Fabrication shops that weld heavy frames keep asking us for a floor-standing welding positioner, so that the welder can lay every seam flat instead of waiting for the crane to roll the job. It needs a 46 in square table that carries 6,000 lb (2,720 kg), with the centre of gravity 305 mm from the face and up to 300 mm off centre. It should tilt 135 degrees from flat and turn without end. Full tilt in 75 seconds is fine. Turning has to cover 0.05 rpm for seams up to 1.4 rpm for moving round. If the power goes, everything stops and stays put.

For loading, the face shouldn't be over 1.45 m up, but with the table upright we need to swing work of 900 mm radius. A few times a year a customer will want the table at least 400 mm higher; they all have an overhead crane. Many jobs are flat frames that stand on edge, so include something that holds them up to 1.1 m above the table. Their clamps use 3/4 in or M20 bolts, and the floor anchors are 7/8 in. What stands on the floor must fit 2.4 by 2.6 m, and the machine must come off the truck with a 3 tonne crane. We also pack a loose hydraulic jack with it (42 kg, 1.1 m long, 30 mm pin eyes). It needs a place on the machine, and a person must be able to reach its top.

It lives indoors among spatter and grinding dust, on 440 V three-phase. Welding return is up to 1,000 A continuous, on an M12 lug, and it mustn't hurt the machine. The operator walks round the job with the controls in hand, at 24 V. We'll build about 30 a year, and I'd like to stay under $45,000 each in parts and labour. How it's made and who supplies it is up to you.

# The design

**What the load does to the two axes**

1. The payload weighs 26.7 kN. The table face lies 265 mm above the tilt axis, so the load's centre is 570 mm from that axis, or √(570² + 300²) = 644 mm when off centre. That makes 17.2 kN m. The uprights for tall frames, about 220 kg, add some 1.7 kN m, so tilt needs 18.9 kN m. Table above the axis and sectors and motor below it roughly cancel.
2. Turning with the table upright needs 26.7 × 0.30 = 8.0 kN m, and 8.9 kN m if the uprights hang on the same side.

**Standing clear of the work**

3. The tilt axis is 1,030 mm up. This leaves 130 mm under work of 900 mm radius and puts the flat face at 1,295 mm.
4. One column stands behind the table, and two box arms reach forward from a sleeve on it. Two side columns would avoid the overhang, but both would have to be lifted level and pinned together. With one, a crane lifts the chassis by its lugs and one 49.5 mm pin sets the height, in four positions 150 mm apart. A powered lift would be idle almost all year, and the price aim rules it out.
5. The overhang costs about 72 kN m: 26.7 kN × 1.94 m, plus some 2,000 kg of machine about 1 m out. A 324 × 10 mm S355 pipe has 120 MPa at its pin holes, peaking at about 3 × 96 = 290 MPa on their edges against a yield of 355; fatigue there has to be worked out.
6. The sleeve clears the pipe by 8 mm and bears on two saddles, behind at the top and in front at the bottom. They are 632 mm apart, so each takes 72 / 0.632 = 114 kN. Raw pipe needs no turning this way. A locked screw opposite each saddle takes up play.
7. The legs splay 25° and reach 454 mm ahead of the tilt axis. The load can lie 190 mm beyond them and tips with 5 kN m; the machine's own weight holds with about 22 kN m before the anchors help.

**Tilting, and not letting go**

8. Two toothed sectors tilt the cradle. A hydraulic cylinder on a crank would keep only cos 67.5° = 38 % of its lever at both ends of 135°, and needs a power pack. A sector keeps its lever all the way.
9. The sectors have module 6 on a 702 mm pitch radius. With 20-tooth pinions the ratio is 11.7, so the cross shaft needs 1.6 kN m from a bought 2.0 kN m reducer. Half the radius would ask 3.2 kN m.
10. Each sector takes 13.5 kN if they share. The long stretch of shaft from the reducer to the far pinion is therefore a 90 × 15 mm tube, four times as stiff as a solid 60 mm bar. It twists 0.06° under half the torque.
11. A 2 hp motor (8.14 N m) through 4,680:1 at an assumed 52 % gives 19.8 kN m. Its spring-set brake holds 14 N m; the load puts 4.0 N m on it without friction.
12. Limit switches end the tilt. Welded 60 mm bars stop the sectors 2° beyond. The uprights would hit the floor past 98°, so a third trip dog goes on with them and ends the tilt at 90°, where they clear the floor by 204 mm.
13. Each trunnion is a 75 mm 42CrMo4 pin in two bronze bushes. At about 40 kN the bushes see 6 MPa.

**Turning slowly, without end**

14. The table sits on a hollow spindle in two tapered roller bearings. A toothed slewing ring would need a wide machined seat on a welded cradle and still a separate path for welding current. Off centre and tilted, the payload bends the 130 mm spindle by up to 26.7 kN × √(461² + 300²) mm = 14.7 kN m, or 68 MPa. With uprights, tooth force and the notch of its 2 mm fillet, fatigue is still to be calculated.
15. A belt (3.7:1), a worm set (60:1) and a ring gear (6:1) make 1,343:1. A 2 hp DC shunt motor gives 10.2 kN m up to 0.63 rpm and constant power above. An AC motor on an inverter would cover the range, but wants a speed sensor to run evenly at 67 rpm, which is 0.05 rpm at the table.
16. At 10.2 kN m the ring gear's teeth carry 31.5 kN, about 1,180 MPa of contact stress before shocks. That would pit teeth that are only quenched and tempered, so both gears, of 42CrMo4, need induction-hardened teeth. The model doesn't call for these yet, and their life under shocks needs a sum.
17. The worm locks only at rest, so a 32 N m spring-set brake sits on it, beyond the belt. The load gives 8,900 / 360 = 25 N m.
18. Six M20 screws hold ring gear and table to the spindle. They are reached through the table's 108 mm centre hole.

**Welding current and spatter**

19. Two sprung bronze shoes of 600 A each rub on a copper ring at the spindle's tail. Shoe brackets and earth pad stand on laminate, so no current passes through bearings or gear teeth, only through the ring gear's body.
20. A skirt, closed slot channels and a centre tube keep spatter off the ring gear.
21. Cables hang in slack loops between a cleat on the chassis and one under the cradle.

**Making 30 a year**

- Base, chassis, cradle, sectors and table: laser- or flame-cut plate, bent or rolled where needed, and welded. The price aim settles this, as large castings would need patterns for 30 machines.
- Seats that must line up (trunnion bores, bearing pads, spindle seats) are machined after welding.
- Spindle housing, worm case, its lid and the pulleys: cast iron, because their shapes are round or hollow.
- Shafts, pins and bushes: turned; gears: hobbed, the ring gear and its pinion then induction-hardened.
- Bought: reducer with brake motor, DC motor, worm set, bearings, belt, brake, switchgear and hand control.

**Assembly and service**

- Hang the tilt drive on the cross shaft between the arms. A torque arm in slotted lugs leaves the shaft with only two bearings.
- Weld the base with its column; lower the chassis over it, pin it and set the guide screws.
- Build the cradle on the bench: spindle housing, worm drive, spindle, table with ring gear, motor, belt, sectors.
- Crane the cradle between the hubs and push the trunnion pins in from outside.
- Later, the table and ring gear lift off as one, and the worm case drops out below. Nipples grease trunnions and spindle.

**Check against the brief**

- Payload on tilt: 19.8 kN m against 18.9. The 5 % margin rests on the assumed efficiency, which the reducer's maker must confirm before release; to be tested.
- Tilt of 135° in 60 s (at 1,750 / 4,680 rpm), 75 s allowed: met.
- Turning without end: met, no cable runs to the table. 1.4 rpm: reached up to 4.6 kN m; missed with the full off-centre load, which turns at up to about 0.7 rpm. Full speed there takes 2 × 8.9 / 4.6 = 3.9 hp, so the motor must be 5 hp at 1,750 rpm, which is 5 / 2 × 850 / 1,750 = 1.2 times the present torque, with a larger control limited to 10.2 kN m. Its weight hangs below the tilt axis, against the load's; still to be worked out are a frame that swings clear of the cross shaft, which the present one passes by about 40 mm, and room in the cabinet for the larger control. 0.05 rpm: to be tested, with the motor's heating.
- Hold without power: met on both axes by brake torque, 14 N m against 4.0 and 32 against 25.
- Face at 1,295 mm (limit 1,450), 900 mm swing, 450 mm of lift (400 asked): met.
- Frames to 1.1 m: met, uprights 1,250 mm high. Their strength: missed. A full load lying on them 300 mm to one side bends one by 26.7 × 0.83 × 0.28 = 6.2 kN m, 240 MPa against 225 for 25 mm S235; they need ribs. Keeping these off the floor: missed, as their 90° dog depends on the fitter remembering it. A fixed 90° limit switch must replace it, bridged only by the key that unlocks the uprights from their rack and stays trapped there while either is out. The rack with its locks, and a cam that holds this switch open from 90° on, have to be worked out.
- 3/4 in or M20 bolts in 22 mm slots, 7/8 in anchors in 38 mm holes: met.
- Floor space: 2.09 × 2.35 m of 2.4 × 2.6, met. The table sweeps further forward.
- Mass: about 2,450 kg of the crane's 3,000, estimated without guards, rack, ribs and larger motor; weigh the first one.
- Jack: pinned upright on the chassis's rear wall and strapped to the column, met. Reaching its top: met. Its foot pin is 0.35 m up, beside the height pin on the side without the pendant, and the top 1.08 m above that: at 1.43 m, or 1.88 m when raised. Stood on top of the chassis, it would end 2,095 mm up, or 2,545 mm when raised, and take a ladder.
- Return current: rated 1,200 A, M12 thread free on the earth pad; heating and shoe wear to be tested.
- 440 V supply and 24 V hand control: met. Walking round with it: not shown; its lead, just over 5 m, must be laid out round the largest job.
- $45,000: not costed, which must precede release. Welded plate, the pinned height, bought drives and no encoders serve it.
- Spatter and dust: ring gear, table bearings and worm are covered; wear of the open sectors and belt is to be tested.
- Guards: missed. Belt and sectors run unguarded. Fixed guards must cover the belt, and the sectors where they pass pinions and arms. Their shape has to be worked out: the sectors sweep up behind the table, and the belt passes the reducer by under 50 mm.
- Weak spot: a height change needs the crane.

**Bare gears, a forgotten dog, and motor and uprights too weak**

The model that follows has none of these four changes yet, nor the hardened gear teeth. Guards, key, motor, ribs and hardening all hold up its release.

design.py (build123d, millimetres) builds the pieces and their assembly, and ends with product, the parts list, where each made piece names the folder of its shop programs. Its other words: bodies: what moves as one, the first standing still; joins: how the copies of a body hold; joints: a tree, each at 0 in the pose drawn; stops: copies that meet at the end of a range; couples: gears, screws, belts and cables; followers: pushed along until they touch; springs: their two ends; cables: drawn only; order: each copy with the way it comes from, and how far; show: about six seconds of the product at work; carries: the load of its use; yearly: how many are made in a year; spec: the ratings, loads, sizes and flows of such a product; drives: what moves each axis; tools: tool points with their payload; unit: two parts of one bought reducer or screw; tolerances: datums, sizes and fits that matter, by piece. Part 1 of 5:

FILE: design.py
"""Welding positioner: a 46 in table that tilts 135 degrees and turns endlessly, for 6,000 lb."""

from math import acos, asin, atan2, cos, degrees, dist, hypot, pi, radians, sin, sqrt, tan

from build123d import *


def polar(r, angle, centre=(0, 0)):
    return (centre[0] + r * cos(radians(angle)), centre[1] + r * sin(radians(angle)))


def swing(r, angle):
    """A place (y, z) seen from the side: r from the tilt axis, angle down and back from straight ahead."""
    return polar(r, 180 + angle)


def ring_of(r, count, first=0):
    return [polar(r, first + k * 360 / count) for k in range(count)]


def corners(x, y, centre=(0, 0)):
    return [(centre[0] + i * x, centre[1] + j * y) for j in (-1, 1) for i in (-1, 1)]


def stepped(z, steps, chamfer=1, bore=False):
    """Outline (diameter, z) of a turned face from z upward; a step is (diameter, up to z); its edges are chamfered."""
    way, points = (1 if bore else -1), []
    for k, (d, top) in enumerate(steps):
        low, high = (chamfer if not 0 <= n < len(steps) else max(0, min(chamfer, way * (steps[n][0] - d) / 4)) for n in (k - 1, k + 1))
        points += [(d + 2 * way * low, z), (d, z + low)] if low > 0.2 else [(d, z)]
        points += [(d, top - high), (d + 2 * way * high, top)] if high > 0.2 else [(d, top)]
        z = top
    return points


# Axes
TABLE_HEIGHT = 1295
FACE = 265  # table face above the tilt axis; levels of cradle, chassis and table count from that axis
TILT_Z = TABLE_HEIGHT - FACE
TILT_RANGE = 135
TABLE_TURN = -3

# Tapped, clearance and counterbored holes; keys to DIN 6885: shaft diameter to width, height, depth in shaft, depth in hub
PITCH = {3: 0.5, 4: 0.7, 5: 0.8, 6: 1, 8: 1.25, 10: 1.5, 12: 1.75, 14: 2, 16: 2, 20: 2.5}
CLEAR = {3: 3.4, 4: 4.5, 5: 5.5, 6: 6.6, 8: 9, 10: 11, 12: 13.5, 14: 15.5, 16: 17.5, 20: 22}
COUNTERBORE = {6: (11, 7), 8: (15, 9), 12: (20, 13), 16: (26, 17)}
KEY = {25: (8, 7, 4, 3.3), 28: (8, 7, 4, 3.3), 60: (18, 11, 7, 4.4), 65: (18, 11, 7, 4.4), 70: (20, 12, 7.5, 4.9)}
DOWEL, DOWEL_DEPTH = 12, 25

# Base
COLUMN_D, COLUMN_WALL, COLUMN_Y, COLUMN_TOP = 324, 10, 1300, 2300  # 12 in pipe
SOLE_T, BASE_T = 12, 10
LEG_TIP, LEG_ANGLE, LEG_W = (865, -454), 25, 145  # inner front corner of the right foot
LEG_START, LEG_CLIP = 72, (67, 52)
LEG_WEB_V = (COLUMN_Y - LEG_TIP[1]) * sin(radians(LEG_ANGLE)) - LEG_TIP[0] * cos(radians(LEG_ANGLE)) + COLUMN_D / 2 + 0.2
ANCHOR_D, ANCHOR_AT, REAR_ANCHOR = 38, (45, 58), (650, 1620)  # for 7/8 in anchors
BASE_TOP_AT, BASE_SLOPE = (-335, 140), 3
TIE_Y, TIE_WEB_Z = (120, 330), 70
BASE_SPLIT_Y, BASE_WAIST, BASE_WING, BASE_REAR_Y = 1000, 225, 700, (1490, 1540, 1590, 1660)
ROOT_FACE, BEVEL = 2, 30  # the legs' soles and flanges are spliced by double-V butt welds of full penetration
STEP_X, STEP_Y, STEP_Z, STEP_T, STEP_R = (-1090, -700), (1450, 1900), (110, 165, 535), 5, 8
TREAD_LUG, TREAD_PITCH, TREAD_ROWS, TREAD_COLUMNS = (24, 5, 1.5), 40, (10, 8), 9  # the tread plate's diamonds are embossed, clear of the bends
STEP_LEG_Y, STEP_LEG_W, COLUMN_CAP_T, COLUMN_CHAMFER = 1880, 350, 4, 1
HEIGHT_PIN_D, HEIGHT_PIN_Z, HEIGHT_STEP, HEIGHT_STEPS = 50, 640, 150, 4

# Chassis
ARM_X, CHEEK_T, BAND_T, BAND_R = (540, 676), 6, 8, 12
ARM_MID, BAND_W = sum(ARM_X) / 2, ARM_X[1] - ARM_X[0] - 2 * CHEEK_T
ARM_SLOPE, NOSE, NOSE_LOW, NOSE_HIGH = 43, 25, 168, 160
ARM_TOP, ARM_BOTTOM, ARM_KNEE_Y = -50, -760, 700
BOX_Y, BOX_T, BOX_LEDGE = (COLUMN_Y - 210, COLUMN_Y + 210), 8, 100
BOX_WINDOW = ((370, -485), 200, 300)  # middle, width, height
LINER_T, LINER_L, LINER_ARC, LINER_PLAY = 8, 120, 120, 0.2  # open saddles; everywhere else the sleeve clears the pipe by their thickness
SLEEVE_BORE, SLEEVE_T, SLEEVE_Z = COLUMN_D + LINER_PLAY + 2 * LINER_T + 0.2, 8, (ARM_BOTTOM - 12, ARM_TOP + 30)
PIN_LEVEL, GUIDE_FROM_PIN = HEIGHT_PIN_Z - TILT_Z, 255  # at every step the guide screws bear on the pipe between its pin holes
GUIDE_LEVELS, GUIDE_HOLE = (PIN_LEVEL + GUIDE_FROM_PIN, PIN_LEVEL - GUIDE_FROM_PIN), 24  # the screws opposite the saddles, in front and behind, and their holes in the sleeve
LIFT_EYES, LIFT_Z, LIFT_HOLE, LIFT_R, LIFT_FOOT, LIFT_T = (370, 495), 80, 40, 50, -70, 16  # over the centre of gravity of the chassis, and of the whole machine
STANCHION, STANCHION_WALL, STANCHION_X, STANCHION_H, STANCHION_HOLE = 80, 5, 292, 443, (50, 58)
PAD_X, PAD_T, PAD_SLOT = ARM_X[0] - 4, 16, (640, 500, 260)  # faced after welding, so it stands proud; middle from the tilt axis, length, width
EARTH_PAD, EARTH_AT, EARTH_BOLTS, EARTH_STUDS = (200, 50, 15), (-300, -280), (-85, 85), (-45, 0, 45)
INSULATOR_T, INSULATOR_RIM, INSULATED_HOLE, INSULATING_FLANGE = 3, 4, 11.5, (20, 2)  # under earth pad and shoe brackets, whose bolts pass through insulating bushes
HEIGHT_PIN_SCREW, FLAG_W, FLAG_T = 60, 76, 10
HEIGHT_PIN = stepped(-BOX_Y[1] + BOX_Y[0] - 10, [(HEIGHT_PIN_D - 0.5, FLAG_T + 8)], 2)
JACK_D, JACK_HEAD_D, JACK_PIN_Z, JACK_TOP, JACK_PIN_D, JACK_EYE_W, JACK_STRAP_Z = 110, 116, 350, 1430, 30, 100, 1180  # low on the rear wall, so that its top is in reach
JACK_X, JACK_Y = 190, BOX_Y[1] + JACK_HEAD_D / 2
JACK_FOOT_T, JACK_FOOT_W = 16, 80
JACK_SEAM, STRAP_W, STRAP_T, STRAP_GAP, STRAP_HOOK = (120, 128), 16, 5, 50, (16, 3)  # drawn with the jack ahead of the column, the strap is open from the jack's front to 50 behind it on the right

# Trunnions
HUB_HALF, HUB_END_D, HUB_D, HUB_CONE, HUB_GROOVE, BEAD_D, BEAD_HALF, BEAD_ROUND = 73, 140, 190, (30, 60), (6, 8), 228, 17, 12
TRUNNION_D, BUSH_D, BUSH_L, BUSH_FLANGE = 75, 90, 40, (115, 4)
HUB_BORE = stepped(-HUB_HALF, [(BUSH_D, HUB_HALF)], bore=True)
BUSH = stepped(-BUSH_L, [(BUSH_D + 0.08, 0), BUSH_FLANGE], 0.5)
BUSH_BORE = stepped(-BUSH_L, [(TRUNNION_D + 0.12, BUSH_FLANGE[1])], bore=True)  # it closes by about 0.06 as it is pressed in
NIPPLE_ON_HUB, NIPPLE_ANGLE = 38, 40  # from the hub's middle; up from straight ahead
NIPPLE_THREAD, NIPPLE_BORE, LOCK_THREAD = 10, 70, 35
THRUST_WASHER = (TRUNNION_D + 0.1, 95, 3.5)  # between hub and boss, both faced after welding
BOSS_D, BOSS_X, LOCK_X = 130, (394, ARM_MID - HUB_HALF - BUSH_FLANGE[1] - 0.3 - THRUST_WASHER[2]), 505
PIN_HEAD_X = ARM_MID + HUB_HALF + BUSH_FLANGE[1] + 0.3
BOSS = stepped(0, [(BOSS_D, BOSS_X[1] - BOSS_X[0])])
BOSS_BORE = stepped(0, [(TRUNNION_D, BOSS_X[1] - BOSS_X[0])], bore=True)
TRUNNION_PIN = stepped(BOSS_X[0] + 4 - PIN_HEAD_X, [(TRUNNION_D - 0.04, 0), (100, 10)], 2)

MODULE, BACKLASH, PINION_TEETH, SECTOR_CIRCLE, SECTOR_TEETH, RING_PINION_TEETH, RING_TEETH = 6, 0.3, 20, 234, 99, 18, 108
PINION_W, PINION_HUB, SHAFT_D, KEY_L = 68, (96, 38), 60, 100
PINION = stepped(-PINION_HUB[1], [(PINION_HUB[0], 0), (MODULE * (PINION_TEETH + 2), PINION_W)], 0.5)
PINION_BORE = stepped(-PINION_HUB[1], [(SHAFT_D, PINION_W)], bore=True)

# Sectors
RIM_X, RIM_W, RIM_BORE_R, FIRST_TOOTH = 400, 65, 670, 1.5
TOOTH_STEP = 360 / SECTOR_CIRCLE
RIM_TO = FIRST_TOOTH + (SECTOR_TEETH - 0.5) * TOOTH_STEP
WEB_X, WEB_T, WEB_TOP, WEB_NOTCH = 420, 12, -21, (393, -145)
WEB_HOLES = [(120, 530, 24), (160, 500, 64), (160, 500, 92), (160, 500, 120)]  # diameter, radius, angle
SECTOR_FLANGE, SECTOR_RIB, RIB_ANGLE = (180, 48, 12), (400, 20, 12), 42
DOG_D, DOG_L = 40, 58
DOG = stepped(0, [(DOG_D, DOG_L)])
DOG_BORE = stepped(0, [(CLEAR[16], DOG_L - COUNTERBORE[16][1]), (COUNTERBORE[16][0], DOG_L)], 0.5, bore=True)
CLEAT_AT, CLEAT_SCREWS = (115, -40), 54  # under the floor: out from its left bend, and y
LEDGE_CLEAT, TONGUE_HALF = (-300, 720), 70  # on a tongue of the box top; the cables hang between the two cleats, ahead of the cross shaft and inboard of its pinion
LOOP_LOW = (320, 600)  # y and z of the hanging cables' lowest point with the table flat
CHEEK_CLIPS, LEDGE_CLIPS, CLIP_LOOP = [(850, -120), (500, -120)], [(x, BOX_Y[0] - 70) for x in (-150, 300)], (0, 14, 6)

# Tilt drive
SHAFT_ANGLE = FIRST_TOOTH + 93.5 * TOOTH_STEP
SHAFT_AT = swing(MODULE * (SECTOR_CIRCLE + PINION_TEETH) / 2, SHAFT_ANGLE)
SHAFT_HALF, PINION_X = PAD_X - 3, RIM_X - (PINION_W - RIM_W) / 2
UNIT_SQUARE, UNIT_PITCH, UNIT_FLANGE = 175, 143, 20  # flange unit UCF212
UNIT_BOLTS = corners(UNIT_PITCH / 2, UNIT_PITCH / 2, SHAFT_AT)
REDUCER_X, REDUCER_HALF, REDUCER_STAGES, REDUCER_CENTRES, REDUCER_BACK, REDUCER_FLANGE = 267, 93, (40, 10), (150, 80), 240, 110
QUILL_D, QUILL_KEY_L, MOTOR_SHAFT_D = 70, 160, 22.2  # the motor is a NEMA 145TC
SHAFT_TUBE, STUB_COLLAR, STUB_SPIGOT, TUBE_VENT = (90, 15), (104, 20), (59.6, 50), 4  # tube: outside, wall
PINION_SHOULDER = PINION_X - PINION_HUB[1]
TUBE_ENDS = (STUB_COLLAR[1] - PINION_SHOULDER, REDUCER_X - REDUCER_HALF - STUB_COLLAR[1])
LEFT_STUB = stepped(-SHAFT_HALF, [(SHAFT_D - 0.02, -PINION_SHOULDER), (STUB_COLLAR[0], TUBE_ENDS[0]), (STUB_SPIGOT[0], TUBE_ENDS[0] + STUB_SPIGOT[1])])
RIGHT_STUB = stepped(TUBE_ENDS[1] - STUB_SPIGOT[1], [(STUB_SPIGOT[0], TUBE_ENDS[1]), (STUB_COLLAR[0], REDUCER_X - REDUCER_HALF), (QUILL_D - 0.02, PINION_SHOULDER), (SHAFT_D - 0.02, SHAFT_HALF)])
INPUT_AT, TILT_MOTOR_X = (SHAFT_AT[0] + REDUCER_BACK, SHAFT_AT[1] - REDUCER_CENTRES[0] + REDUCER_CENTRES[1]), REDUCER_X - REDUCER_FLANGE
TORQUE_ARM, TORQUE_EYE, TORQUE_LUG, TORQUE_SLOT = 250, (64, 54), (100, 40, 12), 10  # eye: across, wide; lug: foot, radius, thickness
TORQUE_PACK = 3  # between the eye and each lug; the fitter packs 0 to 6 a side, as the welded lugs stand
TORQUE_AT = (SHAFT_AT[0], SHAFT_AT[1] - TORQUE_ARM)
SHELF_TOP, SHELF_T, SHELF_Y = -726, 12, 500
OVERRUN, ROLLER_D, LEVER_L, LEVER_TRIP, SWITCH_SCREWS = 2, 19, 38, 10, (30, 80)  # a dog turns its switch's lever 10 degrees
STOP_AT, ROLLER_AT = (540, 153.5), (615, 143.5)  # radius and angle, on each arm
STOP_D, STOP_X, STOP_BLOCK, STOP_SEAT = 60, (WEB_X + WEB_T + 5, ARM_X[1]), (70, 60, 25), 8
STOP_SEATS = [(STOP_AT[1] + OVERRUN, 90), (STOP_AT[1] - OVERRUN - TILT_RANGE, -90)]  # angle on the sector, and the side on which the block lies
TRIPPED = polar(LEVER_L, LEVER_TRIP, (ROLLER_AT[0] - LEVER_L, 0))
DOG_R = (ROLLER_AT[0], 637)  # the flat table's dog meets its roller squarely; the forward tilt's dogs run outside theirs, which can ride over them
TRIP_LEADS = [degrees(acos((r**2 + hypot(*TRIPPED) ** 2 - ((DOG_D + ROLLER_D) / 2 + 0.02) ** 2) / (2 * r * hypot(*TRIPPED))) - atan2(*TRIPPED[::-1])) for r in DOG_R]
TALL_WORK_TILT = 90  # a third dog ends the tilt here; it goes on and comes off with the fixture, which would sweep the floor past 98 degrees
TRIP_DOGS = [swing(DOG_R[k], ROLLER_AT[1] + angle) for k, angle in ((1, -TRIP_LEADS[1] - TILT_RANGE), (0, TRIP_LEADS[0]), (1, -TRIP_LEADS[1] - TALL_WORK_TILT))]
SWITCH_HOLES = [swing(ROLLER_AT[0] - LEVER_L - s, ROLLER_AT[1]) for s in SWITCH_SCREWS]
SCALE_R, SCALE_T, SCALE_FRONT, SCALE_ZERO, TICK_W = 423, 3, -8, 200, 0.9  # it is read from the right side, above the arm and behind the trunnion
SCALE_NOTCH, SCALE_SCREWS = (265, -82), [(way * y, z) for y, z in ((285, 90), (150, -98)) for way in (-1, 1)]
POINTER_R, POINTER_L, POINTER_W, POINTER_T, POINTER_GAP = 445, 200, 44, 2, 4  # its length runs from its foot to its beak
POINTER_FOOT, POINTER_SCREWS, POINTER_BEAK = 40, [(12, -12), (12, 12)], (10, 32)

# Cradle
DECK_TOP, DECK_T, FLOOR_Z, FLOOR_T, FLOOR_FLAT, FLOOR_RISE, FLOOR_R, FLOOR_LIP, FLOOR_REAR = 130, 10, -172, 12, 175, 8, 36, 4, 152
DECK_Z, FLOOR_TOP = DECK_TOP - DECK_T, FLOOR_Z + FLOOR_T
WALL_R, WALL_T, CRADLE_MID, CRADLE_HALF = 680, 6, 35, 525
WALL_CENTRE = WALL_R - CRADLE_HALF  # behind the cradle's middle
SIDE_X, SIDE_T, SIDE_HALF = 470, 12, 345
WALL_SPAN = degrees(asin(SIDE_X / WALL_R))
BULKHEAD_T, LUG_TOP, LUG_HALF = 16, 55, 515
WALL_SLOT = (degrees(asin((WEB_X - BULKHEAD_T - 0.2) / WALL_R)), degrees(asin((WEB_X + 0.2) / (WALL_R - WALL_T))))
LUG_BOLTS = [(CRADLE_MID + way * y, z) for way in (-1, 1) for y, z in ((490, -50), (490, -100), (430, -100))]
LUG_DOWELS = [(CRADLE_MID + way * 430, -50) for way in (-1, 1)]
CROSS_RIB_Y, GUSSET_X, CROSS_RIB_T, PLUG_HOLE_D, BELT_SLIT = -150, 155, 8, 50, (18, 24, -120)
DRAIN_HOLES = (9, 130, 120)  # in the floor and its pad, which is clamped through them for milling: diameter, x, y
SKIRT_R, SKIRT_T, SKIRT_GAP = 472, 4, 5  # no finger passes between skirt and table
GREASE_PORT = (40, 40)  # behind the pinion: diameter, height over the deck
HANGER_X, HANGER_T, HANGER_TOP = 146, 12, -58
MOUNT_FOOT, MOUNT_SLOPE, MOUNT_L, MOUNT_T, MOUNT_BOLTS, MOUNT_SLOT = (-445, -419), 35, 305, 12, (90, 105, 145), (-24, 34)  # slots: to tighten the belt, and to put it on

# Table
TABLE, TABLE_T, TABLE_CORNER, PILOT_D = 1168, 22, 25, 108  # 25 mm plate, faced after welding
SLOT_W, DIAGONAL_SLOT, KEYHOLE_D, EDGE_SLOT_AT, EDGE_SLOT = 22, (90, 315), 52, 548, (115, 510)  # for 3/4 in bolts, and T-bolts DIN 787 M20
CHANNEL, CHANNEL_W, CHANNEL_H, T_SLOT, CHANNEL_END = (62, 356), 60, 25, (38, 17), 8  # with the plate, a T-slot DIN 650-22
CENTRE_TUBE = (120, 6, 40)  # outside, wall, length
FRAME, FRAME_H, FRAME_T = 1041, 40, 20
TABLE_RIB, TABLE_RIB_W, TABLE_RIB_H = (130, 440), 50, 41  # they end inside the skirt
SKIRT_H = FACE - TABLE_T - SKIRT_GAP - DECK_TOP
GEAR_TOP = FACE - TABLE_T - TABLE_RIB_H
GEAR_W, GEAR_RIM_R, GEAR_HUB_R, SPOKE_W, GEAR_SCREWS, GEAR_DOWEL = 59, 285, 128, 70, (170, 280), 225
T_NUT, T_NUT_TONGUE = (46, 50, 15), (SLOT_W - 0.5, 10)

# Spindle
CONE_FIT, CUP_FIT = 0.02, 0.03  # interference of the bearings: m5 on a shaft, N7 in a bore
JOURNAL_D, CONE_SHOULDER, GEAR_PILOT, THROUGH_D, HEAD_PCD = 180, (150, 4), (120, 15), 32, 76
UPPER_BEARING, LOWER_BEARING = (130, 200, 45, 34), (120, 180, 38, 29)  # 32026 X and 32024 X: bore, outside, width, cup
SEAT_FILLET, UPPER_CONE_CORNER = 2, 2.5  # at the upper cone's shoulder, where the spindle bends most as it turns, and the corner of the 32026 X that clears it
UPPER_SEAL, LOWER_SEAL = (JOURNAL_D, UPPER_BEARING[1], 15), (150, LOWER_BEARING[1], 15)
HOUSING_D, HOUSING_FLANGE, HOUSING_PCD, FLANGE_SEAT, CAGE_ROOM = (232, 238), (290, 22), 264, (294, 2), (182, 10)
FLANGE_PAD = (320, 300, 10)
FLANGE_Z = FLOOR_Z - FLANGE_PAD[2] + FLANGE_SEAT[1]
HOUSING_Z = FLANGE_Z - HOUSING_FLANGE[1]
UPPER_CONE_Z, LOWER_CONE_Z = DECK_TOP - UPPER_SEAL[2] - 6, FLOOR_Z + 2
UPPER_CUP_Z = UPPER_CONE_Z - UPPER_BEARING[2]
SEAL_RING_L, TAB_T, LOCKNUT = 24, 2, (155, 20)
LOCKNUT_Z = LOWER_CONE_Z - SEAL_RING_L - TAB_T
TAIL_D, THREAD_Z, SPINDLE_RELIEF, TAB_SLOT = 105, (LOCKNUT_Z - 24, LOCKNUT_Z + 4), (116.5, 6), (16, 6)
TAB = (14, 5)  # of the washer MB 24 to DIN 5406: width, depth
GROUND_RING_D, GROUND_RING_L, KEEPER, KEEPER_PCD = 150, 56, (40, 140, 6), 80
TAIL_Z = THREAD_Z[0] - GROUND_RING_L + 0.1
SPINDLE_TOP = GEAR_TOP - GEAR_W + GEAR_PILOT[1] - 1
SPINDLE = stepped(TAIL_Z, [(TAIL_D, THREAD_Z[0]), (LOWER_BEARING[0], THREAD_Z[1] + SPINDLE_RELIEF[1] / 2), (LOWER_BEARING[0] + CONE_FIT, LOWER_CONE_Z + 43), (125, UPPER_CONE_Z - 50),
                           (UPPER_BEARING[0] + CONE_FIT, UPPER_CONE_Z), (CONE_SHOULDER[0], UPPER_CONE_Z + CONE_SHOULDER[1]), (JOURNAL_D, GEAR_TOP - GEAR_W), (GEAR_PILOT[0] - 0.05, SPINDLE_TOP)])
SPINDLE_BORE = stepped(TAIL_Z, [(THROUGH_D, SPINDLE_TOP)], 0, bore=True)
HOUSING = stepped(HOUSING_Z, [(HOUSING_FLANGE[0], FLANGE_Z), (HOUSING_D[1] - 0.15, FLOOR_TOP), (HOUSING_D[0] - 0.15, DECK_TOP)])
HOUSING_BORE = stepped(HOUSING_Z, [(LOWER_BEARING[1] - CUP_FIT, LOWER_CONE_Z + LOWER_BEARING[2]), (170, UPPER_CUP_Z - CAGE_ROOM[1]), (CAGE_ROOM[0], UPPER_CUP_Z), (UPPER_BEARING[1] - CUP_FIT, DECK_TOP)], bore=True)
HOUSING_NIPPLE_Z = -110
SEAL_RING = stepped(0, [(LOWER_SEAL[0], SEAL_RING_L)])
SEAL_RING_BORE = stepped(0, [(LOWER_BEARING[0] + 0.1, SEAL_RING_L)], bore=True)
GROUND_RING = stepped(0, [(GROUND_RING_D, GROUND_RING_L)])
GROUND_RING_BORE = stepped(0, [(TAIL_D - 0.09, GROUND_RING_L)], bore=True)
SHOE_Z, SHOE_BACK, SHOE_LUG, SHOE_STEM, SHOE_LIFT = THREAD_Z[0] - GROUND_RING_L / 2, 95, 156, 20, 4
BRACKET_R, BRACKET_T, BRACKET_W, BRACKET_FOOT, BRACKET_SCREWS = 144, 6, 88, 92, (106, 30)
SHOE = stepped(70, [(44, SHOE_BACK), (24, BRACKET_R - BRACKET_T - SHOE_LIFT), (SHOE_STEM - 0.2, SHOE_LUG)], 0.5)
SHOE_SPRING = (32, 3.5, BRACKET_R - BRACKET_T - SHOE_BACK)  # outside, wire, fitted length

# Rotation drive but for the motor and its belt
PINION_Y = MODULE * (RING_TEETH + RING_PINION_TEETH) / 2
PINION_TURN = 270 + 180 / RING_PINION_TEETH - RING_TEETH / RING_PINION_TEETH * ((TABLE_TURN - 90) % (360 / RING_TEETH))
WORM_MODULE, WORM_D, WHEEL_TEETH, WHEEL_W, WHEEL_SEAT, WHEEL_HUB, WHEEL_RIM_BORE, WORM_Z = 4, 50, 60, 36, 65, (100, -47, 79.5), 190, -22  # low enough for the belt to pass between pulley and deck
LEAD, WHEEL_D = pi * WORM_MODULE, WHEEL_TEETH * WORM_MODULE
WORM_OFFSET, WHEEL_OUTSIDE = (WHEEL_D + WORM_D) / 2, WHEEL_D + 2.5 * WORM_MODULE
WORM_AT = (PINION_Y - WORM_OFFSET, WORM_Z)
WORM_TURN = -360 * ((PINION_TURN - 270) * WHEEL_TEETH / 360 % 1)
WORM_HALF, WORM_ROOT, WORM_GAP = 40, WORM_D - 2.5 * WORM_MODULE, LEAD / 2 + 0.4
SHAFT_BEARING, PINION_BEARING, WORM_BEARING = (55, 90, 23, 17.5), (70, 110, 25, 19), (35, 80, 22.75, 15)  # 32011 X, 32014 X and, steep for the worm's thrust, 31307
SHAFT_CUP_SEAT, PINION_CUP_SEAT, WORM_CUP_SEAT = (bearing[1] - CUP_FIT for bearing in (SHAFT_BEARING, PINION_BEARING, WORM_BEARING))
SHAFT_RELIEF, WORM_RELIEF = (82, 18), (70, 2.5)  # behind the cups, for cone, cage and end plate
END_PLATE, END_SCREWS, END_THREAD = (63, 8), ring_of(17, 3, 90), 20  # it clamps both cones, wheel and grease plate against the pinion shaft's shoulder, and stays inside the cage of the 32011 X
SHAFT_FIT = 0.04  # the pinion shaft's cones carry a heavy load that turns: n6
SHAFT_SEAL, WORM_SEAL, GREASE_PLATE = (80, 100, 10), (WORM_BEARING[0], 52, 7), (WHEEL_SEAT + 0.3, PINION_BEARING[1] - 2, 1.5)
SHAFT_CUP_Z, PINION_CONE_Z = WHEEL_HUB[1] - SHAFT_BEARING[2], WHEEL_HUB[2] + GREASE_PLATE[2]
PINION_CUP_Z = PINION_CONE_Z + PINION_BEARING[2]
PINION_SHAFT = stepped(SHAFT_CUP_Z + 1, [(SHAFT_BEARING[0] + SHAFT_FIT, WHEEL_HUB[1] + 1), (WHEEL_SEAT - 0.01, PINION_CONE_Z + 0.5), (PINION_BEARING[0] + SHAFT_FIT, PINION_CUP_Z), (SHAFT_SEAL[0], DECK_TOP),
                                         (MODULE * (RING_PINION_TEETH + 2), DECK_TOP + PINION_W)])
WHEEL = stepped(WHEEL_HUB[1] - WORM_Z, [(76, -WHEEL_W / 2), (WHEEL_RIM_BORE, WHEEL_W / 2), (WHEEL_HUB[0], WHEEL_HUB[2] - WORM_Z)], 0.5)
WHEEL_BORE = stepped(WHEEL_HUB[1] - WORM_Z, [(WHEEL_SEAT, WHEEL_HUB[2] - WORM_Z)], bore=True)
CASE_R, CASE_ROOM_R, CASE_FLOOR, CASE_BOSS, CASE_REGISTER, CASE_DRAFT, CASE_BEVEL = 157, 129, (WORM_Z - 37, WORM_Z - 27), (62, SHAFT_CUP_Z - SHAFT_RELIEF[1] - 16), (262, 10), 2, 15
LID_D, LID_T, LID_PCD, LID_SPIGOT, LID_BOSS_D, LID_TOP, LID_NIPPLE = 290, 16, (284, 280), 150, 140, DECK_TOP - 2, (10, 1)  # the nipple's thread and pitch
SHIM_T, CORD_D, CORD_GROOVE, LEAD_IN = 0.5, 2.5, (3.4, 2), 1  # the shims set the end play of worm and pinion shaft; the O-rings are squeezed 20 %
CASE_TOP, LID_NIPPLE_Z = DECK_Z - LID_T - SHIM_T, DECK_Z - LID_T / 2
BARREL_R, BARREL_HALF, TUNNEL, CAP_T, CAP_PCD, PLUG_BOSS = 60, 136, (84, 96), 12, 98, (34, CASE_R + 3)
SPOT_D, VENT_AT, VENT_THREAD, DRAIN_THREAD, DRAIN_L = 26, (0, CASE_R - 5.5, 60), (16, 1.5), (12, 1.5), 8  # the vented filler's spot face; the drain plug seals in its thread
WORM_SHOULDER, WORM_WASHER = 102, (WORM_BEARING[0] + 0.1, 45, 2.5)  # the shoulders must pass the wheel, so hardened washers back the cones
WORM_END, CAP_X = WORM_SHOULDER + WORM_WASHER[2] + WORM_BEARING[2], BARREL_HALF + SHIM_T
LID_CORD, CAP_CORD = (CASE_REGISTER[0] - 2 * CORD_GROOVE[1], CASE_TOP - 4), (WORM_BEARING[1] - 2 * CORD_GROOVE[1], -5)  # bore and level of an O-ring
LID = stepped(PINION_CONE_Z - 3, [(LID_BOSS_D, CASE_TOP - 9), (CASE_REGISTER[0] - 0.1, DECK_Z - LID_T), (LID_D, DECK_Z), (LID_SPIGOT - 0.1, LID_TOP)])
LID_BORE = stepped(PINION_CONE_Z - 3, [(PINION_CUP_SEAT, PINION_CUP_Z), (SHAFT_SEAL[1], LID_TOP)], bore=True)
LID_BOLTS, LID_SCREWS = ring_of(LID_PCD[0] / 2, 6), ring_of(LID_PCD[1] / 2, 2, 30)
BRAKE_D, BRAKE_L, BRAKE_PCD, BRAKE_SEAT, BRAKE_HUB, BRAKE_KEY_L, BRAKE_NECK = 150, 60, 132, 25, (4, 32), 25, 20  # a spring-set brake of size 12
CAP_D, BRAKE_CAP_T = 116, BRAKE_NECK + CAP_T
BRAKE_X, CAP_SPIGOT = CAP_X + BRAKE_CAP_T, WORM_END - CAP_X
WORM_CAP = stepped(CAP_SPIGOT, [(WORM_BEARING[1] - 0.1, 0), (CAP_D, CAP_T)], 0.5)
BRAKE_CAP = stepped(CAP_SPIGOT, [(WORM_BEARING[1] - 0.1, 0), (CAP_D, BRAKE_NECK), (BRAKE_D, BRAKE_CAP_T)], 0.5)
SEAL_CAP_BORE, BRAKE_CAP_BORE = (stepped(CAP_SPIGOT, [(WORM_RELIEF[0], CAP_SPIGOT + WORM_RELIEF[1]), (WORM_SEAL[1] - 9, top - WORM_SEAL[2]), (WORM_SEAL[1], top)], 0.5, bore=True) for top in (CAP_T, BRAKE_CAP_T))
BELT_X, PULLEY_DATUM, PULLEY_W, PULLEY_HUB, PULLEY_SEAT, PULLEY_KEY_L = 208, (67, 250), 28, (56, 18), 28, 40
BELT_DATUM_W, GROOVE_ANGLE, GROOVE, GROOVES = 8.5, (34, 38), (2, 9), (-6, 6)  # section SPZ to ISO 4183; the angle in each pulley; the groove's rim above, and its floor below the datum; the two grooves' places
PULLEY_X = BELT_X - PULLEY_W / 2 - PULLEY_HUB[1]
PULLEYS = [stepped(PULLEY_X - BELT_X, [(PULLEY_HUB[0], -PULLEY_W / 2), (d + 2 * GROOVE[0], PULLEY_W / 2)], 0.5) for d in PULLEY_DATUM]
PULLEY_BORE = stepped(PULLEY_X - BELT_X, [(PULLEY_SEAT, PULLEY_W / 2)], 0.5, bore=True)
WORM = stepped(-BRAKE_X - BRAKE_HUB[1] - 2, [(BRAKE_SEAT - 0.02, -BRAKE_X - 1), (WORM_BEARING[0], -WORM_END - 2), (WORM_BEARING[0] + CONE_FIT, -WORM_SHOULDER), (WORM_ROOT - 0.2, -WORM_HALF), (WORM_D + 2 * WORM_MODULE, WORM_HALF),
                                            (WORM_ROOT - 0.2, WORM_SHOULDER), (WORM_BEARING[0] + CONE_FIT, WORM_END + 2), (WORM_BEARING[0], PULLEY_X), (PULLEY_SEAT - 0.02, BELT_X + PULLEY_W / 2)], 0.5)
MOTOR_R, MOTOR_HEIGHT, MOTOR_ENDS, MOTOR_FRAME = 143, 170, (-221, 172), 85
BELL_SCREW, BELL_SCREW_AT, MOTOR_PLUG_AT, MOTOR_WASHER = (12, 2.5), (160, MOTOR_FRAME + 8), (182, -152), (13, 32, 4)  # places: angle, and along the axis
MOTOR_AT = polar(MOUNT_T + MOTOR_HEIGHT, MOUNT_SLOPE - 90, polar(MOUNT_BOLTS[2], MOUNT_SLOPE, MOUNT_FOOT))

# Fixture, in the table's own x and y, from its face
FIXTURE_X, PAD_Y, FIXTURE_T, FIXTURE_TOP, CLAMP_T = (334, TABLE / 2), (-130, TABLE / 2), 25, 1250, 12
FRONT_CLAMP, FRONT_STUDS = (480, -420), (-175, -275, -375)
REAR_CLAMP, REAR_STUDS = (85, 370, 500), (200, 288)
HEEL, TOP_BLOCK, TOP_CAP, FIN_T, FIN_X = (105, 20, 25), (105, 25, 38), (100, 170, 20), 12, 40
FIN, FIN_SLOT = [(0, 0), (TOP_CAP[1], 0), (TOP_CAP[1], 128), (60, 135)], (130, 60, 95, 26)
STUDS = [(way * EDGE_SLOT_AT, y, 0) for way in (-1, 1) for y in FRONT_STUDS] + [(way * x, EDGE_SLOT_AT, 90) for way in (-1, 1) for x in REAR_STUDS]

# Control cabinet
CABINET, CABINET_AT, CABINET_T, LID_FLANGE, LID_PLAY, GASKET_T = (470, 340, 230), (-582, 1170), 2, 24, 0.3, 5
CABINET_BOLTS, SPACER_L, PANEL, PANEL_T = [(x, y) for x in (-ARM_MID - CABINET_AT[0], 205) for y in (-140, 140)], 10, (440, 310), 4
PANEL_TOP = CABINET_T + SPACER_L + PANEL_T
CABINET_LID_SCREWS, CLINCH_D, LID_EARTH, GLAND_Z, GLAND_D = (-150, 150), 5.4, (-120, -20), 30, 20
FRONT_GLANDS, REAR_GLANDS = (39, 72, 105, 138, 171, 204), (-160,)
DEVICES = {  # place on the panel, length, width, height, poles
    "Disconnect": ((-175, 85), 60, 76, 70, 3), "Fuse block": ((-100, 70), 72, 120, 55, 3), "Main contactor": ((-25, 60), 46, 80, 85, 4),
    "Transformer": ((-160, -75), 96, 86, 100, 2), "Reversing contactor": ((-45, -62), 92, 90, 95, 6), "Speed control": ((110, 75), 150, 110, 70, 8),
    "Terminal strip": ((118, -116), 176, 24, 45, 22)}
BOARD, BOARD_AT, BOARD_HOLES, STANDOFF_L = (130, 76, 1.6), (115, -44), [(x, y) for x in (-60, 11, 60) for y in (-33, 33)], 12
BOARD_TERMINALS = {"supply": (-45, 30), "main contactor": (-28, 30), "tilt contactors": (-5, 30), "speed control": (32, 30), "pendant": (-25, -30), "limit switches": (35, -30)}
KNOB_D, KNOB_COLLAR_D, HOOKS, HOOK_D = 40, 62, [(-245, -125), (-430, -125)], 12  # one hook for the pendant, one for the coils of its lead


def drilled(d, places):
    """Round holes in the sketch that is open."""
    with Locations(*places):
        Circle(d / 2, mode=Mode.SUBTRACT)


def section(outside, bore=None):
    """Half section of a turned piece about z."""
    bore = bore or [(0, outside[0][1]), (0, outside[-1][1])]
    with BuildSketch(Plane.XZ) as half:
        Polygon(*[(d / 2, z) for d, z in outside + bore[::-1]], align=None)
    return half.sketch


def round_bar(d, z0, z1, mode=Mode.ADD):
    with Locations((0, 0, (z0 + z1) / 2)):
        Cylinder(d / 2, abs(z1 - z0), mode=mode)


def block(x, y, z, mode=Mode.ADD):
    with Locations(((x[0] + x[1]) / 2, (y[0] + y[1]) / 2, (z[0] + z[1]) / 2)):
        Box(x[1] - x[0], y[1] - y[0], z[1] - z[0], mode=mode)


def sunk(d, depth, places, z=0, way=(0, 0, -1)):
    """Holes of that depth, from the places along way."""
    with Locations(*[Location(Plane((*p, z)[:3], z_dir=way)) for p in places]):
        round_bar(d, 0, depth, Mode.SUBTRACT)


def tapped(m, depth, places, z=0, way=(0, 0, -1)):
    """Blind tapped holes, drilled three pitches deeper than the thread."""
    sunk(m, depth, places, z, way)
    sunk(round(m - PITCH[m], 1), depth + 3 * PITCH[m], places, z, way)


def dowelled(places, z, way):
    """Blind reamed holes, each for the tip of a dowel, with the drill's point."""
    with Locations(*[Location(Plane((*p, z), z_dir=way)) * Pos(0, 0, DOWEL_DEPTH) for p in places]):
        round_bar(DOWEL, -DOWEL_DEPTH, 0, Mode.SUBTRACT)
        Cone(DOWEL / 2, 0, 0.3 * DOWEL, align=(Align.CENTER, Align.CENTER, Align.MIN), mode=Mode.SUBTRACT)


def keyseat(d, length, places):
    """Keyseats on the +x side of a shaft along z."""
    width, height, depth, _ = KEY[d]
    with BuildSketch(Plane.YZ.offset(d / 2 - depth)) as seats:
        with Locations(*[(0, z) for z in places]):
            SlotOverall(length, width, rotation=90)
    return seats.sketch


def keyway(d, z0, z1):
    block((0, d / 2 + KEY[d][3]), (-KEY[d][0] / 2, KEY[d][0] / 2), (z0, z1), Mode.SUBTRACT)


def toothed(module, teeth, count=None, inner=0):
    """Outline of involute teeth of 20 degrees, the first on +x: a whole wheel, or count teeth on a rim of that inner radius."""
    pitch, step = module * teeth / 2, 360 / teeth
    pressure = radians(20)
    base, tip, root = pitch * cos(pressure), pitch + module, pitch - 1.25 * module

    def half(r):
        roll = acos(min(1, base / r))
        return step / 4 + degrees(tan(pressure) - pressure - tan(roll) + roll - BACKLASH / 2 / pitch)

    def rounding(angle):
        """Radius and half angle of the root, where the hob's rounded tip cuts it at that angle."""
        r, drop = 0.2 * module, 1.05 * module
        flat = pi * pitch / teeth / 2 + BACKLASH / 2 - drop * tan(pressure) - r / cos(pressure)
        x, y = drop * tan(angle) + r * sin(angle), pitch - drop - r * cos(angle)
        return hypot(x, y), step / 2 - degrees(atan2(x, y) - (drop * tan(angle) - flat) / pitch)

    shares = (0, 0.6, 1) if teeth > 50 else (0, 0.3, 0.6, 0.85, 1)
    foot = [rounding(f * (pi / 2 - pressure)) for f in shares]
    flank = foot[-1:] + [(r, half(r)) for r in (foot[-1][0] + (tip - foot[-1][0]) * f * f for f in shares[1:])]
    with BuildSketch() as outline:
        with BuildLine() as line:
            edges = []
            for k in range(count or teeth):
                for points in ([Vector(polar(r, k * step + way * a)) for r, a in curve] for way in (-1, 1) for curve in (foot, flank)):
                    edges.append(Edge.make_three_point_arc(*points) if teeth > 50 else Edge.make_spline(points))
                edges.append(Edge.make_three_point_arc(*[polar(tip, k * step + way * half(tip)) for way in (-1, 0, 1)]))
                if k + 1 != count:
                    edges.append(Edge.make_three_point_arc(*[polar(root, k * step + a) for a in (foot[0][1], step / 2, step - foot[0][1])]))
            add(Wire(edges))
            if count:
                first, last = -step / 2, (count - 0.5) * step
                Polyline(polar(root, -foot[0][1]), polar(root, first), polar(inner, first))
                Polyline(polar(root, last - step / 2 + foot[0][1]), polar(root, last), polar(inner, last))
                ThreePointArc(polar(inner, first), polar(inner, last / 2), polar(inner, last))
        make_face(line.edges())
    return outline.sketch


def allowance(angle, r, t):
    return radians(abs(angle)) * (r + t * (0.38 if r <= t else 0.43 if r <= 3 * t else 0.5))


def bend_lines(legs, angles, r, t):
    """Places of the bends along a strip's blank, and its length; legs run from corner to corner on the blank's underside."""
    places, run = [], 0
    for leg, angle in zip(legs, angles):
        setback = (r + t if angle > 0 else r) * tan(radians(abs(angle)) / 2)
        places.append(run + leg - setback + allowance(angle, r, t) / 2)
        run += leg - 2 * setback + allowance(angle, r, t)
    return places, run + legs[-1]


def folded(blank, t, r, bends, embossed=None):
    """A blank bent up (or down) at each (point, way to the flange, angle), the outermost bend first."""
    part = embossed or Solid.extrude(blank.face(), (0, 0, t))
    for point, way, angle in bends:
        out = Vector(*way)
        zone = out * allowance(angle, r, t)
        start = Vector(*point) - zone / 2
        near, far = part.split(Plane(start, z_dir=out), Keep.BOTTOM), part.split(Plane(start + zone, z_dir=out), Keep.TOP)
        hinge = Axis(start + Vector(0, 0, t + r if angle > 0 else -r), out.cross(Vector(0, 0, 1 if angle > 0 else -1)))
        edge = [f for f in near.faces() if abs((f.center() - start).dot(out)) < 1e-4 and f.normal_at().dot(out) > 0.999]
        part = near.fuse(*[Solid.revolve(f, abs(angle), hinge) for f in edge], far.moved(Location(-zone)).rotate(hinge, abs(angle)))
    return part


# Base: S235 plate, MIG fillet welds; its four splices are butt-welded right through from both sides, before the webs go in


def leg(u, v):
    """A place on the right leg: u back from its tip, v out from its inner edge."""
    return polar(v, LEG_ANGLE, polar(u, 90 + LEG_ANGLE, LEG_TIP))


def leg_at(y, v):
    return leg((y - leg(0, v)[1]) / cos(radians(LEG_ANGLE)), v)


def under_top(y):
    """Height of the underside of the base's sloping top."""
    return BASE_TOP_AT[1] + (y - BASE_TOP_AT[0]) * tan(radians(BASE_SLOPE)) - BASE_T / cos(radians(BASE_SLOPE))


def on_top(*points):
    return [(x, (y - BASE_TOP_AT[0]) / cos(radians(BASE_SLOPE))) for x, y in points]


def both_sides(right):
    return [*right, *[(-x, y) for x, y in right[::-1]]]


def base_outline(v, rear):
    waist = leg((leg(0, v)[0] - BASE_WAIST) / sin(radians(LEG_ANGLE)), v)
    return both_sides([leg_at(BASE_SPLIT_Y, v), waist, (BASE_WAIST, BASE_REAR_Y[0]), (BASE_WING, BASE_REAR_Y[0]), (BASE_WING, rear)])


def weld_bevels(y, t, way):
    """What both bevels of a butt weld take off a plate's edge at y; the plate lies toward way."""
    with BuildSketch(Plane.YZ) as bevels:
        for side in (-1, 1):
            root, rise = (t + side * ROOT_FACE) / 2, t / 2
            Polygon(*[(y, root), (y + way * rise * tan(radians(BEVEL)), root + side * rise), (y - way, root + side * rise), (y - way, root)][:: side * way], align=None)
    return bevels.sketch


LEG_OUT, TOP_SPLIT_Y = LEG_WEB_V + BASE_T, on_top((0, BASE_SPLIT_Y))[0][1]


def make_base_sole():
    with BuildPart() as sole:
        with BuildSketch():
            Polygon(*base_outline(LEG_W, BASE_REAR_Y[3]), align=None)
            drilled(ANCHOR_D, both_sides([REAR_ANCHOR]) + [(0, COLUMN_Y)])
        extrude(amount=SOLE_T)
        extrude(weld_bevels(BASE_SPLIT_Y, SOLE_T, 1), amount=BASE_WING, both=True, mode=Mode.SUBTRACT)
    return sole.part


def make_leg_sole():
    with BuildPart() as sole:
        with BuildSketch():
            Polygon(leg(0, 0), leg(0, LEG_W), leg_at(BASE_SPLIT_Y, LEG_W), leg_at(BASE_SPLIT_Y, 0), align=None)
            drilled(ANCHOR_D, [leg(*ANCHOR_AT)])
        extrude(amount=SOLE_T)
        extrude(weld_bevels(BASE_SPLIT_Y, SOLE_T, -1), amount=BASE_WING, both=True, mode=Mode.SUBTRACT)
    return sole.part


def make_leg_web():
    end = dist(leg(0, LEG_OUT), leg_at(BASE_REAR_Y[1], LEG_OUT))
    with BuildPart() as web:
        with BuildSketch():
            Polygon((LEG_START, SOLE_T), (end, SOLE_T), *[(u, under_top(leg(u, LEG_WEB_V)[1])) for u in (end, LEG_START)], align=None)
        extrude(amount=BASE_T)
    return web.part


def make_leg_flange():
    with BuildPart() as flange:
        with BuildSketch():
            Polygon(*on_top(leg(LEG_START + LEG_CLIP[0], 0), leg(LEG_START, LEG_CLIP[1]), leg(LEG_START, LEG_OUT), leg_at(BASE_SPLIT_Y, LEG_OUT), leg_at(BASE_SPLIT_Y, 0)), align=None)
        extrude(amount=BASE_T)
        extrude(weld_bevels(TOP_SPLIT_Y, BASE_T, -1), amount=BASE_WING, both=True, mode=Mode.SUBTRACT)
    return flange.part


def make_cross_tie():
    with BuildPart() as tie:
        with BuildSketch():
            Polygon(*on_top(*both_sides([leg_at(y, 0) for y in TIE_Y])), align=None)
        extrude(amount=BASE_T)
    return tie.part


def make_cross_web():
    with BuildPart() as web:
        with BuildSketch():
            half = leg_at(TIE_Y[1] - BASE_T, LEG_WEB_V)[0]
            Polygon(*both_sides([(half, TIE_WEB_Z), (half, under_top(TIE_Y[1] - 2 * BASE_T))]), align=None)
        extrude(amount=BASE_T)
    return web.part


def make_column_plate():  # its hole is cut to the pipe as measured
    with BuildPart() as plate:
        with BuildSketch():
            Polygon(*on_top(*base_outline(LEG_OUT, BASE_REAR_Y[2])), align=None)
            drilled(COLUMN_D + 1.2, on_top((0, COLUMN_Y - BASE_T / 2 * sin(radians(BASE_SLOPE)))))
        extrude(amount=BASE_T)
        extrude(weld_bevels(TOP_SPLIT_Y, BASE_T, 1), amount=BASE_WING, both=True, mode=Mode.SUBTRACT)
    return plate.part


def make_rear_web():  # runs out under the step
    top, bearer = under_top(BASE_REAR_Y[1]), STEP_Z[1] - STEP_T
    with BuildPart() as web:
        with BuildSketch():
            Polygon((-BASE_WING, SOLE_T), (BASE_WING, SOLE_T), (BASE_WING, top), (-BASE_WING, top), (-BASE_WING, bearer), (STEP_X[0] + 20, bearer), (STEP_X[0] + 20, bearer - 30), (-BASE_WING, STEP_Z[0] - 10), align=None)
        extrude(amount=BASE_T)
    return web.part


PIN_HOLES = [HEIGHT_PIN_Z + k * HEIGHT_STEP for k in range(HEIGHT_STEPS)]


def make_column():
    with BuildPart() as column:
        with BuildSketch():
            Circle(COLUMN_D / 2)
            Circle(COLUMN_D / 2 - COLUMN_WALL, mode=Mode.SUBTRACT)
        extrude(amount=COLUMN_TOP - SOLE_T)
        chamfer(column.faces().sort_by(Axis.Z)[-1].outer_wire().edges(), COLUMN_CHAMFER)
        sunk(HEIGHT_PIN_D, 2 * COLUMN_D, [(0, -COLUMN_D, z - SOLE_T) for z in PIN_HOLES], way=(0, 1, 0))
    return column.part


def make_column_cap():  # lies on the pipe's end
    with BuildPart() as cap:
        round_bar(COLUMN_D - COLUMN_WALL, 0, COLUMN_CAP_T)
    return cap.part


def make_step_leg():
    with BuildPart() as plate:
        with BuildSketch():
            Rectangle(STEP_LEG_W, STEP_Z[1] - STEP_T, align=(Align.CENTER, Align.MIN))
        extrude(amount=BASE_T)
    return plate.part


def step_blank():
    (lip, riser), length = bend_lines([STEP_Z[1] - STEP_Z[0] - STEP_T, STEP_Y[1] - STEP_Y[0], STEP_Z[2] - STEP_Z[1] + STEP_T], [-90, 90], STEP_R, STEP_T)
    start = lip + allowance(90, STEP_R, STEP_T) / 2
    with BuildSketch() as blank:
        with Locations((length / 2 - start, 0)):
            Rectangle(length, STEP_X[1] - STEP_X[0])
    return blank.sketch, STEP_T, STEP_R, [((lip - start, 0), (-1, 0), -90), ((riser - start, 0), (1, 0), 90)]


def tread_fields():
    """The diamonds of tread and riser on the blank, as rows of (x, y, angle); each lies across its neighbours."""
    blank, _, _, bends = step_blank()
    ends = [point[0] for point, _, _ in bends] + [blank.bounding_box().max.X]
    return [[[((start + end + (2 * i + 1 - rows) * TREAD_PITCH) / 2, (j - (TREAD_COLUMNS - 1) / 2) * TREAD_PITCH, 45 * (-1) ** (i + j)) for j in range(TREAD_COLUMNS)] for i in range(rows)]
            for start, end, rows in zip(ends, ends[1:], TREAD_ROWS)]


def make_step():
    length, width, height = TREAD_LUG
    places = [Location((x, y, 0), angle) for field in tread_fields() for row in field for x, y, angle in row]
    with BuildPart() as diamond:
        with BuildSketch():
            SlotOverall(length + 2 * height, width + 2 * height)
        extrude(amount=height, taper=45)
    with BuildPart() as plate:
        extrude(step_blank()[0], amount=STEP_T)
        with Locations(*[Pos(0, 0, STEP_T) * place for place in places]):
            add(diamond.part)
        with Locations(*places):
            add(diamond.part, mode=Mode.SUBTRACT)
    with BuildPart() as step:
        add(folded(*step_blank(), plate.solid()))
    return step.part


# Chassis: two box arms and a cross box round the sleeve, MIG fillet welds

NOSE_AT = polar(NOSE, -ARM_SLOPE)
CHIN, BROW = polar(NOSE_LOW, 270 - ARM_SLOPE, NOSE_AT), polar(NOSE_HIGH, 90 - ARM_SLOPE, NOSE_AT)

HEEL_AT, KNEE = (CHIN[0] + (CHIN[1] - ARM_BOTTOM) / tan(radians(ARM_SLOPE)), ARM_BOTTOM), (ARM_KNEE_Y, ARM_TOP)
BACK_SLOPE = degrees(atan2(BROW[1] - KNEE[1], KNEE[0] - BROW[0]))


def cheek_outline():
    with BuildSketch() as cheek:
        Polygon(CHIN, HEEL_AT, (BOX_Y[1], ARM_BOTTOM), (BOX_Y[1], ARM_TOP), KNEE, BROW, align=None)
        for corner in (CHIN, HEEL_AT, (BOX_Y[1], ARM_TOP), BROW, KNEE):
            fillet(cheek.vertices().sort_by_distance(corner)[0], BAND_R if corner == KNEE else BAND_R + BAND_T)
        Circle(HUB_END_D / 2 + 0.2, mode=Mode.SUBTRACT)
    return cheek.sketch


def pad_outline(play=0):
    with BuildSketch() as pad:
        with Locations(swing(PAD_SLOT[0], SHAFT_ANGLE)):
            SlotOverall(PAD_SLOT[1] + play, PAD_SLOT[2] + play, rotation=SHAFT_ANGLE)
    return pad.sketch


def make_outer_cheek():
    with BuildPart() as cheek:
        with BuildSketch():
            add(cheek_outline())
            drilled(STOP_D + 0.4, [swing(*STOP_AT)])
        extrude(amount=CHEEK_T)
    return cheek.part


def make_lifting_lug():  # lapped on the outer cheek
    with BuildPart() as lug:
        with BuildSketch() as outline:
            with Locations((sum(LIFT_EYES) / 2, LIFT_FOOT)):
                Rectangle(LIFT_EYES[1] - LIFT_EYES[0] + 2 * LIFT_R, LIFT_Z + LIFT_R - LIFT_FOOT, align=(Align.CENTER, Align.MIN))
            fillet(outline.vertices().group_by(Axis.Y)[-1], LIFT_R)
            drilled(LIFT_HOLE, [(y, LIFT_Z) for y in LIFT_EYES])
        extrude(amount=LIFT_T)
    return lug.part


POINTER_HOLES = [polar(x - POINTER_L, 270 + SCALE_ZERO, swing(POINTER_R + y, SCALE_ZERO)) for x, y in POINTER_SCREWS]


def make_inner_cheek():
    with BuildPart() as cheek:
        with BuildSketch():
            add(cheek_outline())
            add(pad_outline(0.3), mode=Mode.SUBTRACT)
            drilled(6, POINTER_HOLES + CHEEK_CLIPS)
        extrude(amount=CHEEK_T)
    return cheek.part


def make_bearing_pad():  # carries the cross shaft's bearing, a stop and a limit switch
    with BuildPart() as pad:
        with BuildSketch():
            add(pad_outline())
            drilled(SHAFT_D + 20, [SHAFT_AT])
            drilled(16, UNIT_BOLTS)
            drilled(STOP_D + 0.4, [swing(*STOP_AT)])
            drilled(5, SWITCH_HOLES)
        extrude(amount=PAD_T)
    return pad.part


def make_stop_bar():  # welded through pad and outer cheek
    with BuildPart() as bar:
        round_bar(STOP_D, 0, STOP_X[1] - STOP_X[0])
    return bar.part


def band_outline(start, length):
    """A strip whose end is notched to the trunnion hub, the hub's axis lying over x = start."""
    seat = [(0, BEAD_D), (BEAD_HALF + 0.5, BEAD_D), (BEAD_HALF + 0.5, HUB_D), (HUB_CONE[0], HUB_D), (HUB_CONE[1], HUB_END_D), (BAND_W / 2, HUB_END_D)]
    half = [(start + sqrt(d * d / 4 - NOSE**2) + 0.3, y) for y, d in seat[1:]] + [(start + length, BAND_W / 2)]
    return half + [(x, -y) for x, y in half[::-1]]


def lower_band_blank():
    angles = [90, ARM_SLOPE]
    (chin, heel), length = bend_lines([NOSE_LOW, dist(CHIN, HEEL_AT), BOX_Y[1] - HEEL_AT[0]], angles, BAND_R, BAND_T)
    start = -chin - allowance(90, BAND_R, BAND_T) / 2
    with BuildSketch() as blank:
        Polygon(*band_outline(start, length), align=None)
    return blank.sketch, BAND_T, BAND_R, [((start + chin, 0), (-1, 0), angles[0]), ((start + heel, 0), (1, 0), angles[1])]


def make_lower_band():
    with BuildPart() as band:
        add(folded(*lower_band_blank()))
    return band.part


BAND_HOLES = [(CABINET_AT[1] + y - BOX_Y[1] + BAND_R + BAND_T, 0) for x, y in CABINET_BOLTS[:2]]


def upper_band_blank():  # its flat top lies ahead of x = 0
    angles = [90 - ARM_SLOPE + BACK_SLOPE, -BACK_SLOPE, 90]
    places, length = bend_lines([NOSE_HIGH, dist(BROW, KNEE), BOX_Y[1] - KNEE[0], ARM_TOP - ARM_BOTTOM - BAND_T], angles, BAND_R, BAND_T)
    start = -places[2] + allowance(90, BAND_R, BAND_T) / 2
    with BuildSketch() as blank:
        Polygon(*band_outline(start, length), align=None)
        drilled(8, BAND_HOLES)
    return blank.sketch, BAND_T, BAND_R, [((start + x, 0), (way, 0), angle) for x, way, angle in zip(places, (-1, -1, 1), angles)]


def make_upper_band():
    with BuildPart() as band:
        add(folded(*upper_band_blank()))
    return band.part


HUB_SIDE = [(BEAD_D, BEAD_HALF - BEAD_ROUND), (BEAD_D - 2 * BEAD_ROUND, BEAD_HALF, BEAD_ROUND), (HUB_D, BEAD_HALF), (HUB_D, HUB_CONE[0]), (HUB_END_D, HUB_CONE[1]), (HUB_END_D, HUB_HALF - 2), (HUB_END_D - 4, HUB_HALF)]
CONE_SLOPE = degrees(atan2((HUB_D - HUB_END_D) / 2, HUB_CONE[1] - HUB_CONE[0]))
NIPPLE_SEAT = (HUB_D / 2 - (NIPPLE_ON_HUB - HUB_CONE[0]) * tan(radians(CONE_SLOPE)), 0, NIPPLE_ON_HUB)
NIPPLE_WAY = (-cos(radians(CONE_SLOPE)), 0, -sin(radians(CONE_SLOPE)))


def make_trunnion_hub():  # two bosses and the round lug between them, faced and bored in line after welding
    with BuildPart() as hub:
        with BuildSketch(Plane.XZ) as half:
            side = [(BEAD_D, BEAD_HALF), *HUB_SIDE[2:]]
            Polygon(*[(d / 2, z) for d, z in [(d, -z) for d, z in side[::-1]] + side + HUB_BORE[::-1]], align=None)
            fillet(half.vertices().group_by(Axis.X)[-1], BEAD_ROUND)
            with Locations(*[(HUB_D / 2, way * (BEAD_HALF + HUB_GROOVE[0] / 2)) for way in (-1, 1)]):
                Rectangle(2 * HUB_GROOVE[1], HUB_GROOVE[0], mode=Mode.SUBTRACT)
        revolve(axis=Axis.Z)
        with Locations(Location(Plane(NIPPLE_SEAT, z_dir=NIPPLE_WAY))):
            round_bar(8, -2, NIPPLE_THREAD, Mode.SUBTRACT)
            round_bar(6.8, 0, NIPPLE_BORE, Mode.SUBTRACT)
    return hub.part


def make_trunnion_bush():
    with BuildPart() as bush:
        revolve(section(BUSH, BUSH_BORE), Axis.Z)
    return bush.part


def make_trunnion_pin():
    with BuildPart() as pin:
        revolve(section(TRUNNION_PIN), Axis.Z)
        tapped(12, LOCK_THREAD, [(TRUNNION_D / 2, 0, LOCK_X - PIN_HEAD_X)], way=(-1, 0, 0))
    return pin.part


BOX_WALL_HOLES = [(0, PIN_LEVEL + HEIGHT_PIN_SCREW)] + [(EARTH_AT[0] + x, EARTH_AT[1]) for x in EARTH_BOLTS]


def make_box_wall():
    with BuildPart() as wall:
        with BuildSketch():
            Polygon(*both_sides([(ARM_X[0], ARM_BOTTOM + BOX_T), (ARM_X[0], ARM_TOP - BOX_T)]), align=None)
            with Locations(*both_sides(BOX_WINDOW[:1])):
                RectangleRounded(*BOX_WINDOW[1:], 50, mode=Mode.SUBTRACT)
            drilled(HEIGHT_PIN_D + 2, [(0, PIN_LEVEL)])
            drilled(HOOK_D + 0.4, HOOKS)
            drilled(CLEAR[16], [(0, z) for z in GUIDE_LEVELS])
            drilled(8, BOX_WALL_HOLES)
        extrude(amount=BOX_T)
    return wall.part


LEDGE_CLEAT_HOLES = [(LEDGE_CLEAT[0] + way * CLEAT_SCREWS, LEDGE_CLEAT[1]) for way in (-1, 1)]
BOX_TOP_HOLES = [(CABINET_AT[0] + x, CABINET_AT[1] + y - COLUMN_Y) for x, y in CABINET_BOLTS[2:]] + [(x, y - COLUMN_Y) for x, y in LEDGE_CLEAT_HOLES]
BOX_TOP_CLIPS = [(x, y - COLUMN_Y) for x, y in LEDGE_CLIPS]


def make_box_top():
    with BuildPart() as top:
        with BuildSketch():
            Polygon(*both_sides([(ARM_X[0], BOX_Y[0] - BOX_LEDGE - COLUMN_Y), (ARM_X[0], BOX_Y[1] - COLUMN_Y)]), align=None)
            with Locations((LEDGE_CLEAT[0], LEDGE_CLEAT[1] - COLUMN_Y - 20)):
                RectangleRounded(2 * TONGUE_HALF, BOX_Y[0] - LEDGE_CLEAT[1], 15, align=(Align.CENTER, Align.MIN))
            drilled(SLEEVE_BORE + 2 * SLEEVE_T + 0.4, [(0, 0)])
            drilled(8, BOX_TOP_HOLES)
            drilled(6, BOX_TOP_CLIPS)
        extrude(amount=BOX_T)
    return top.part
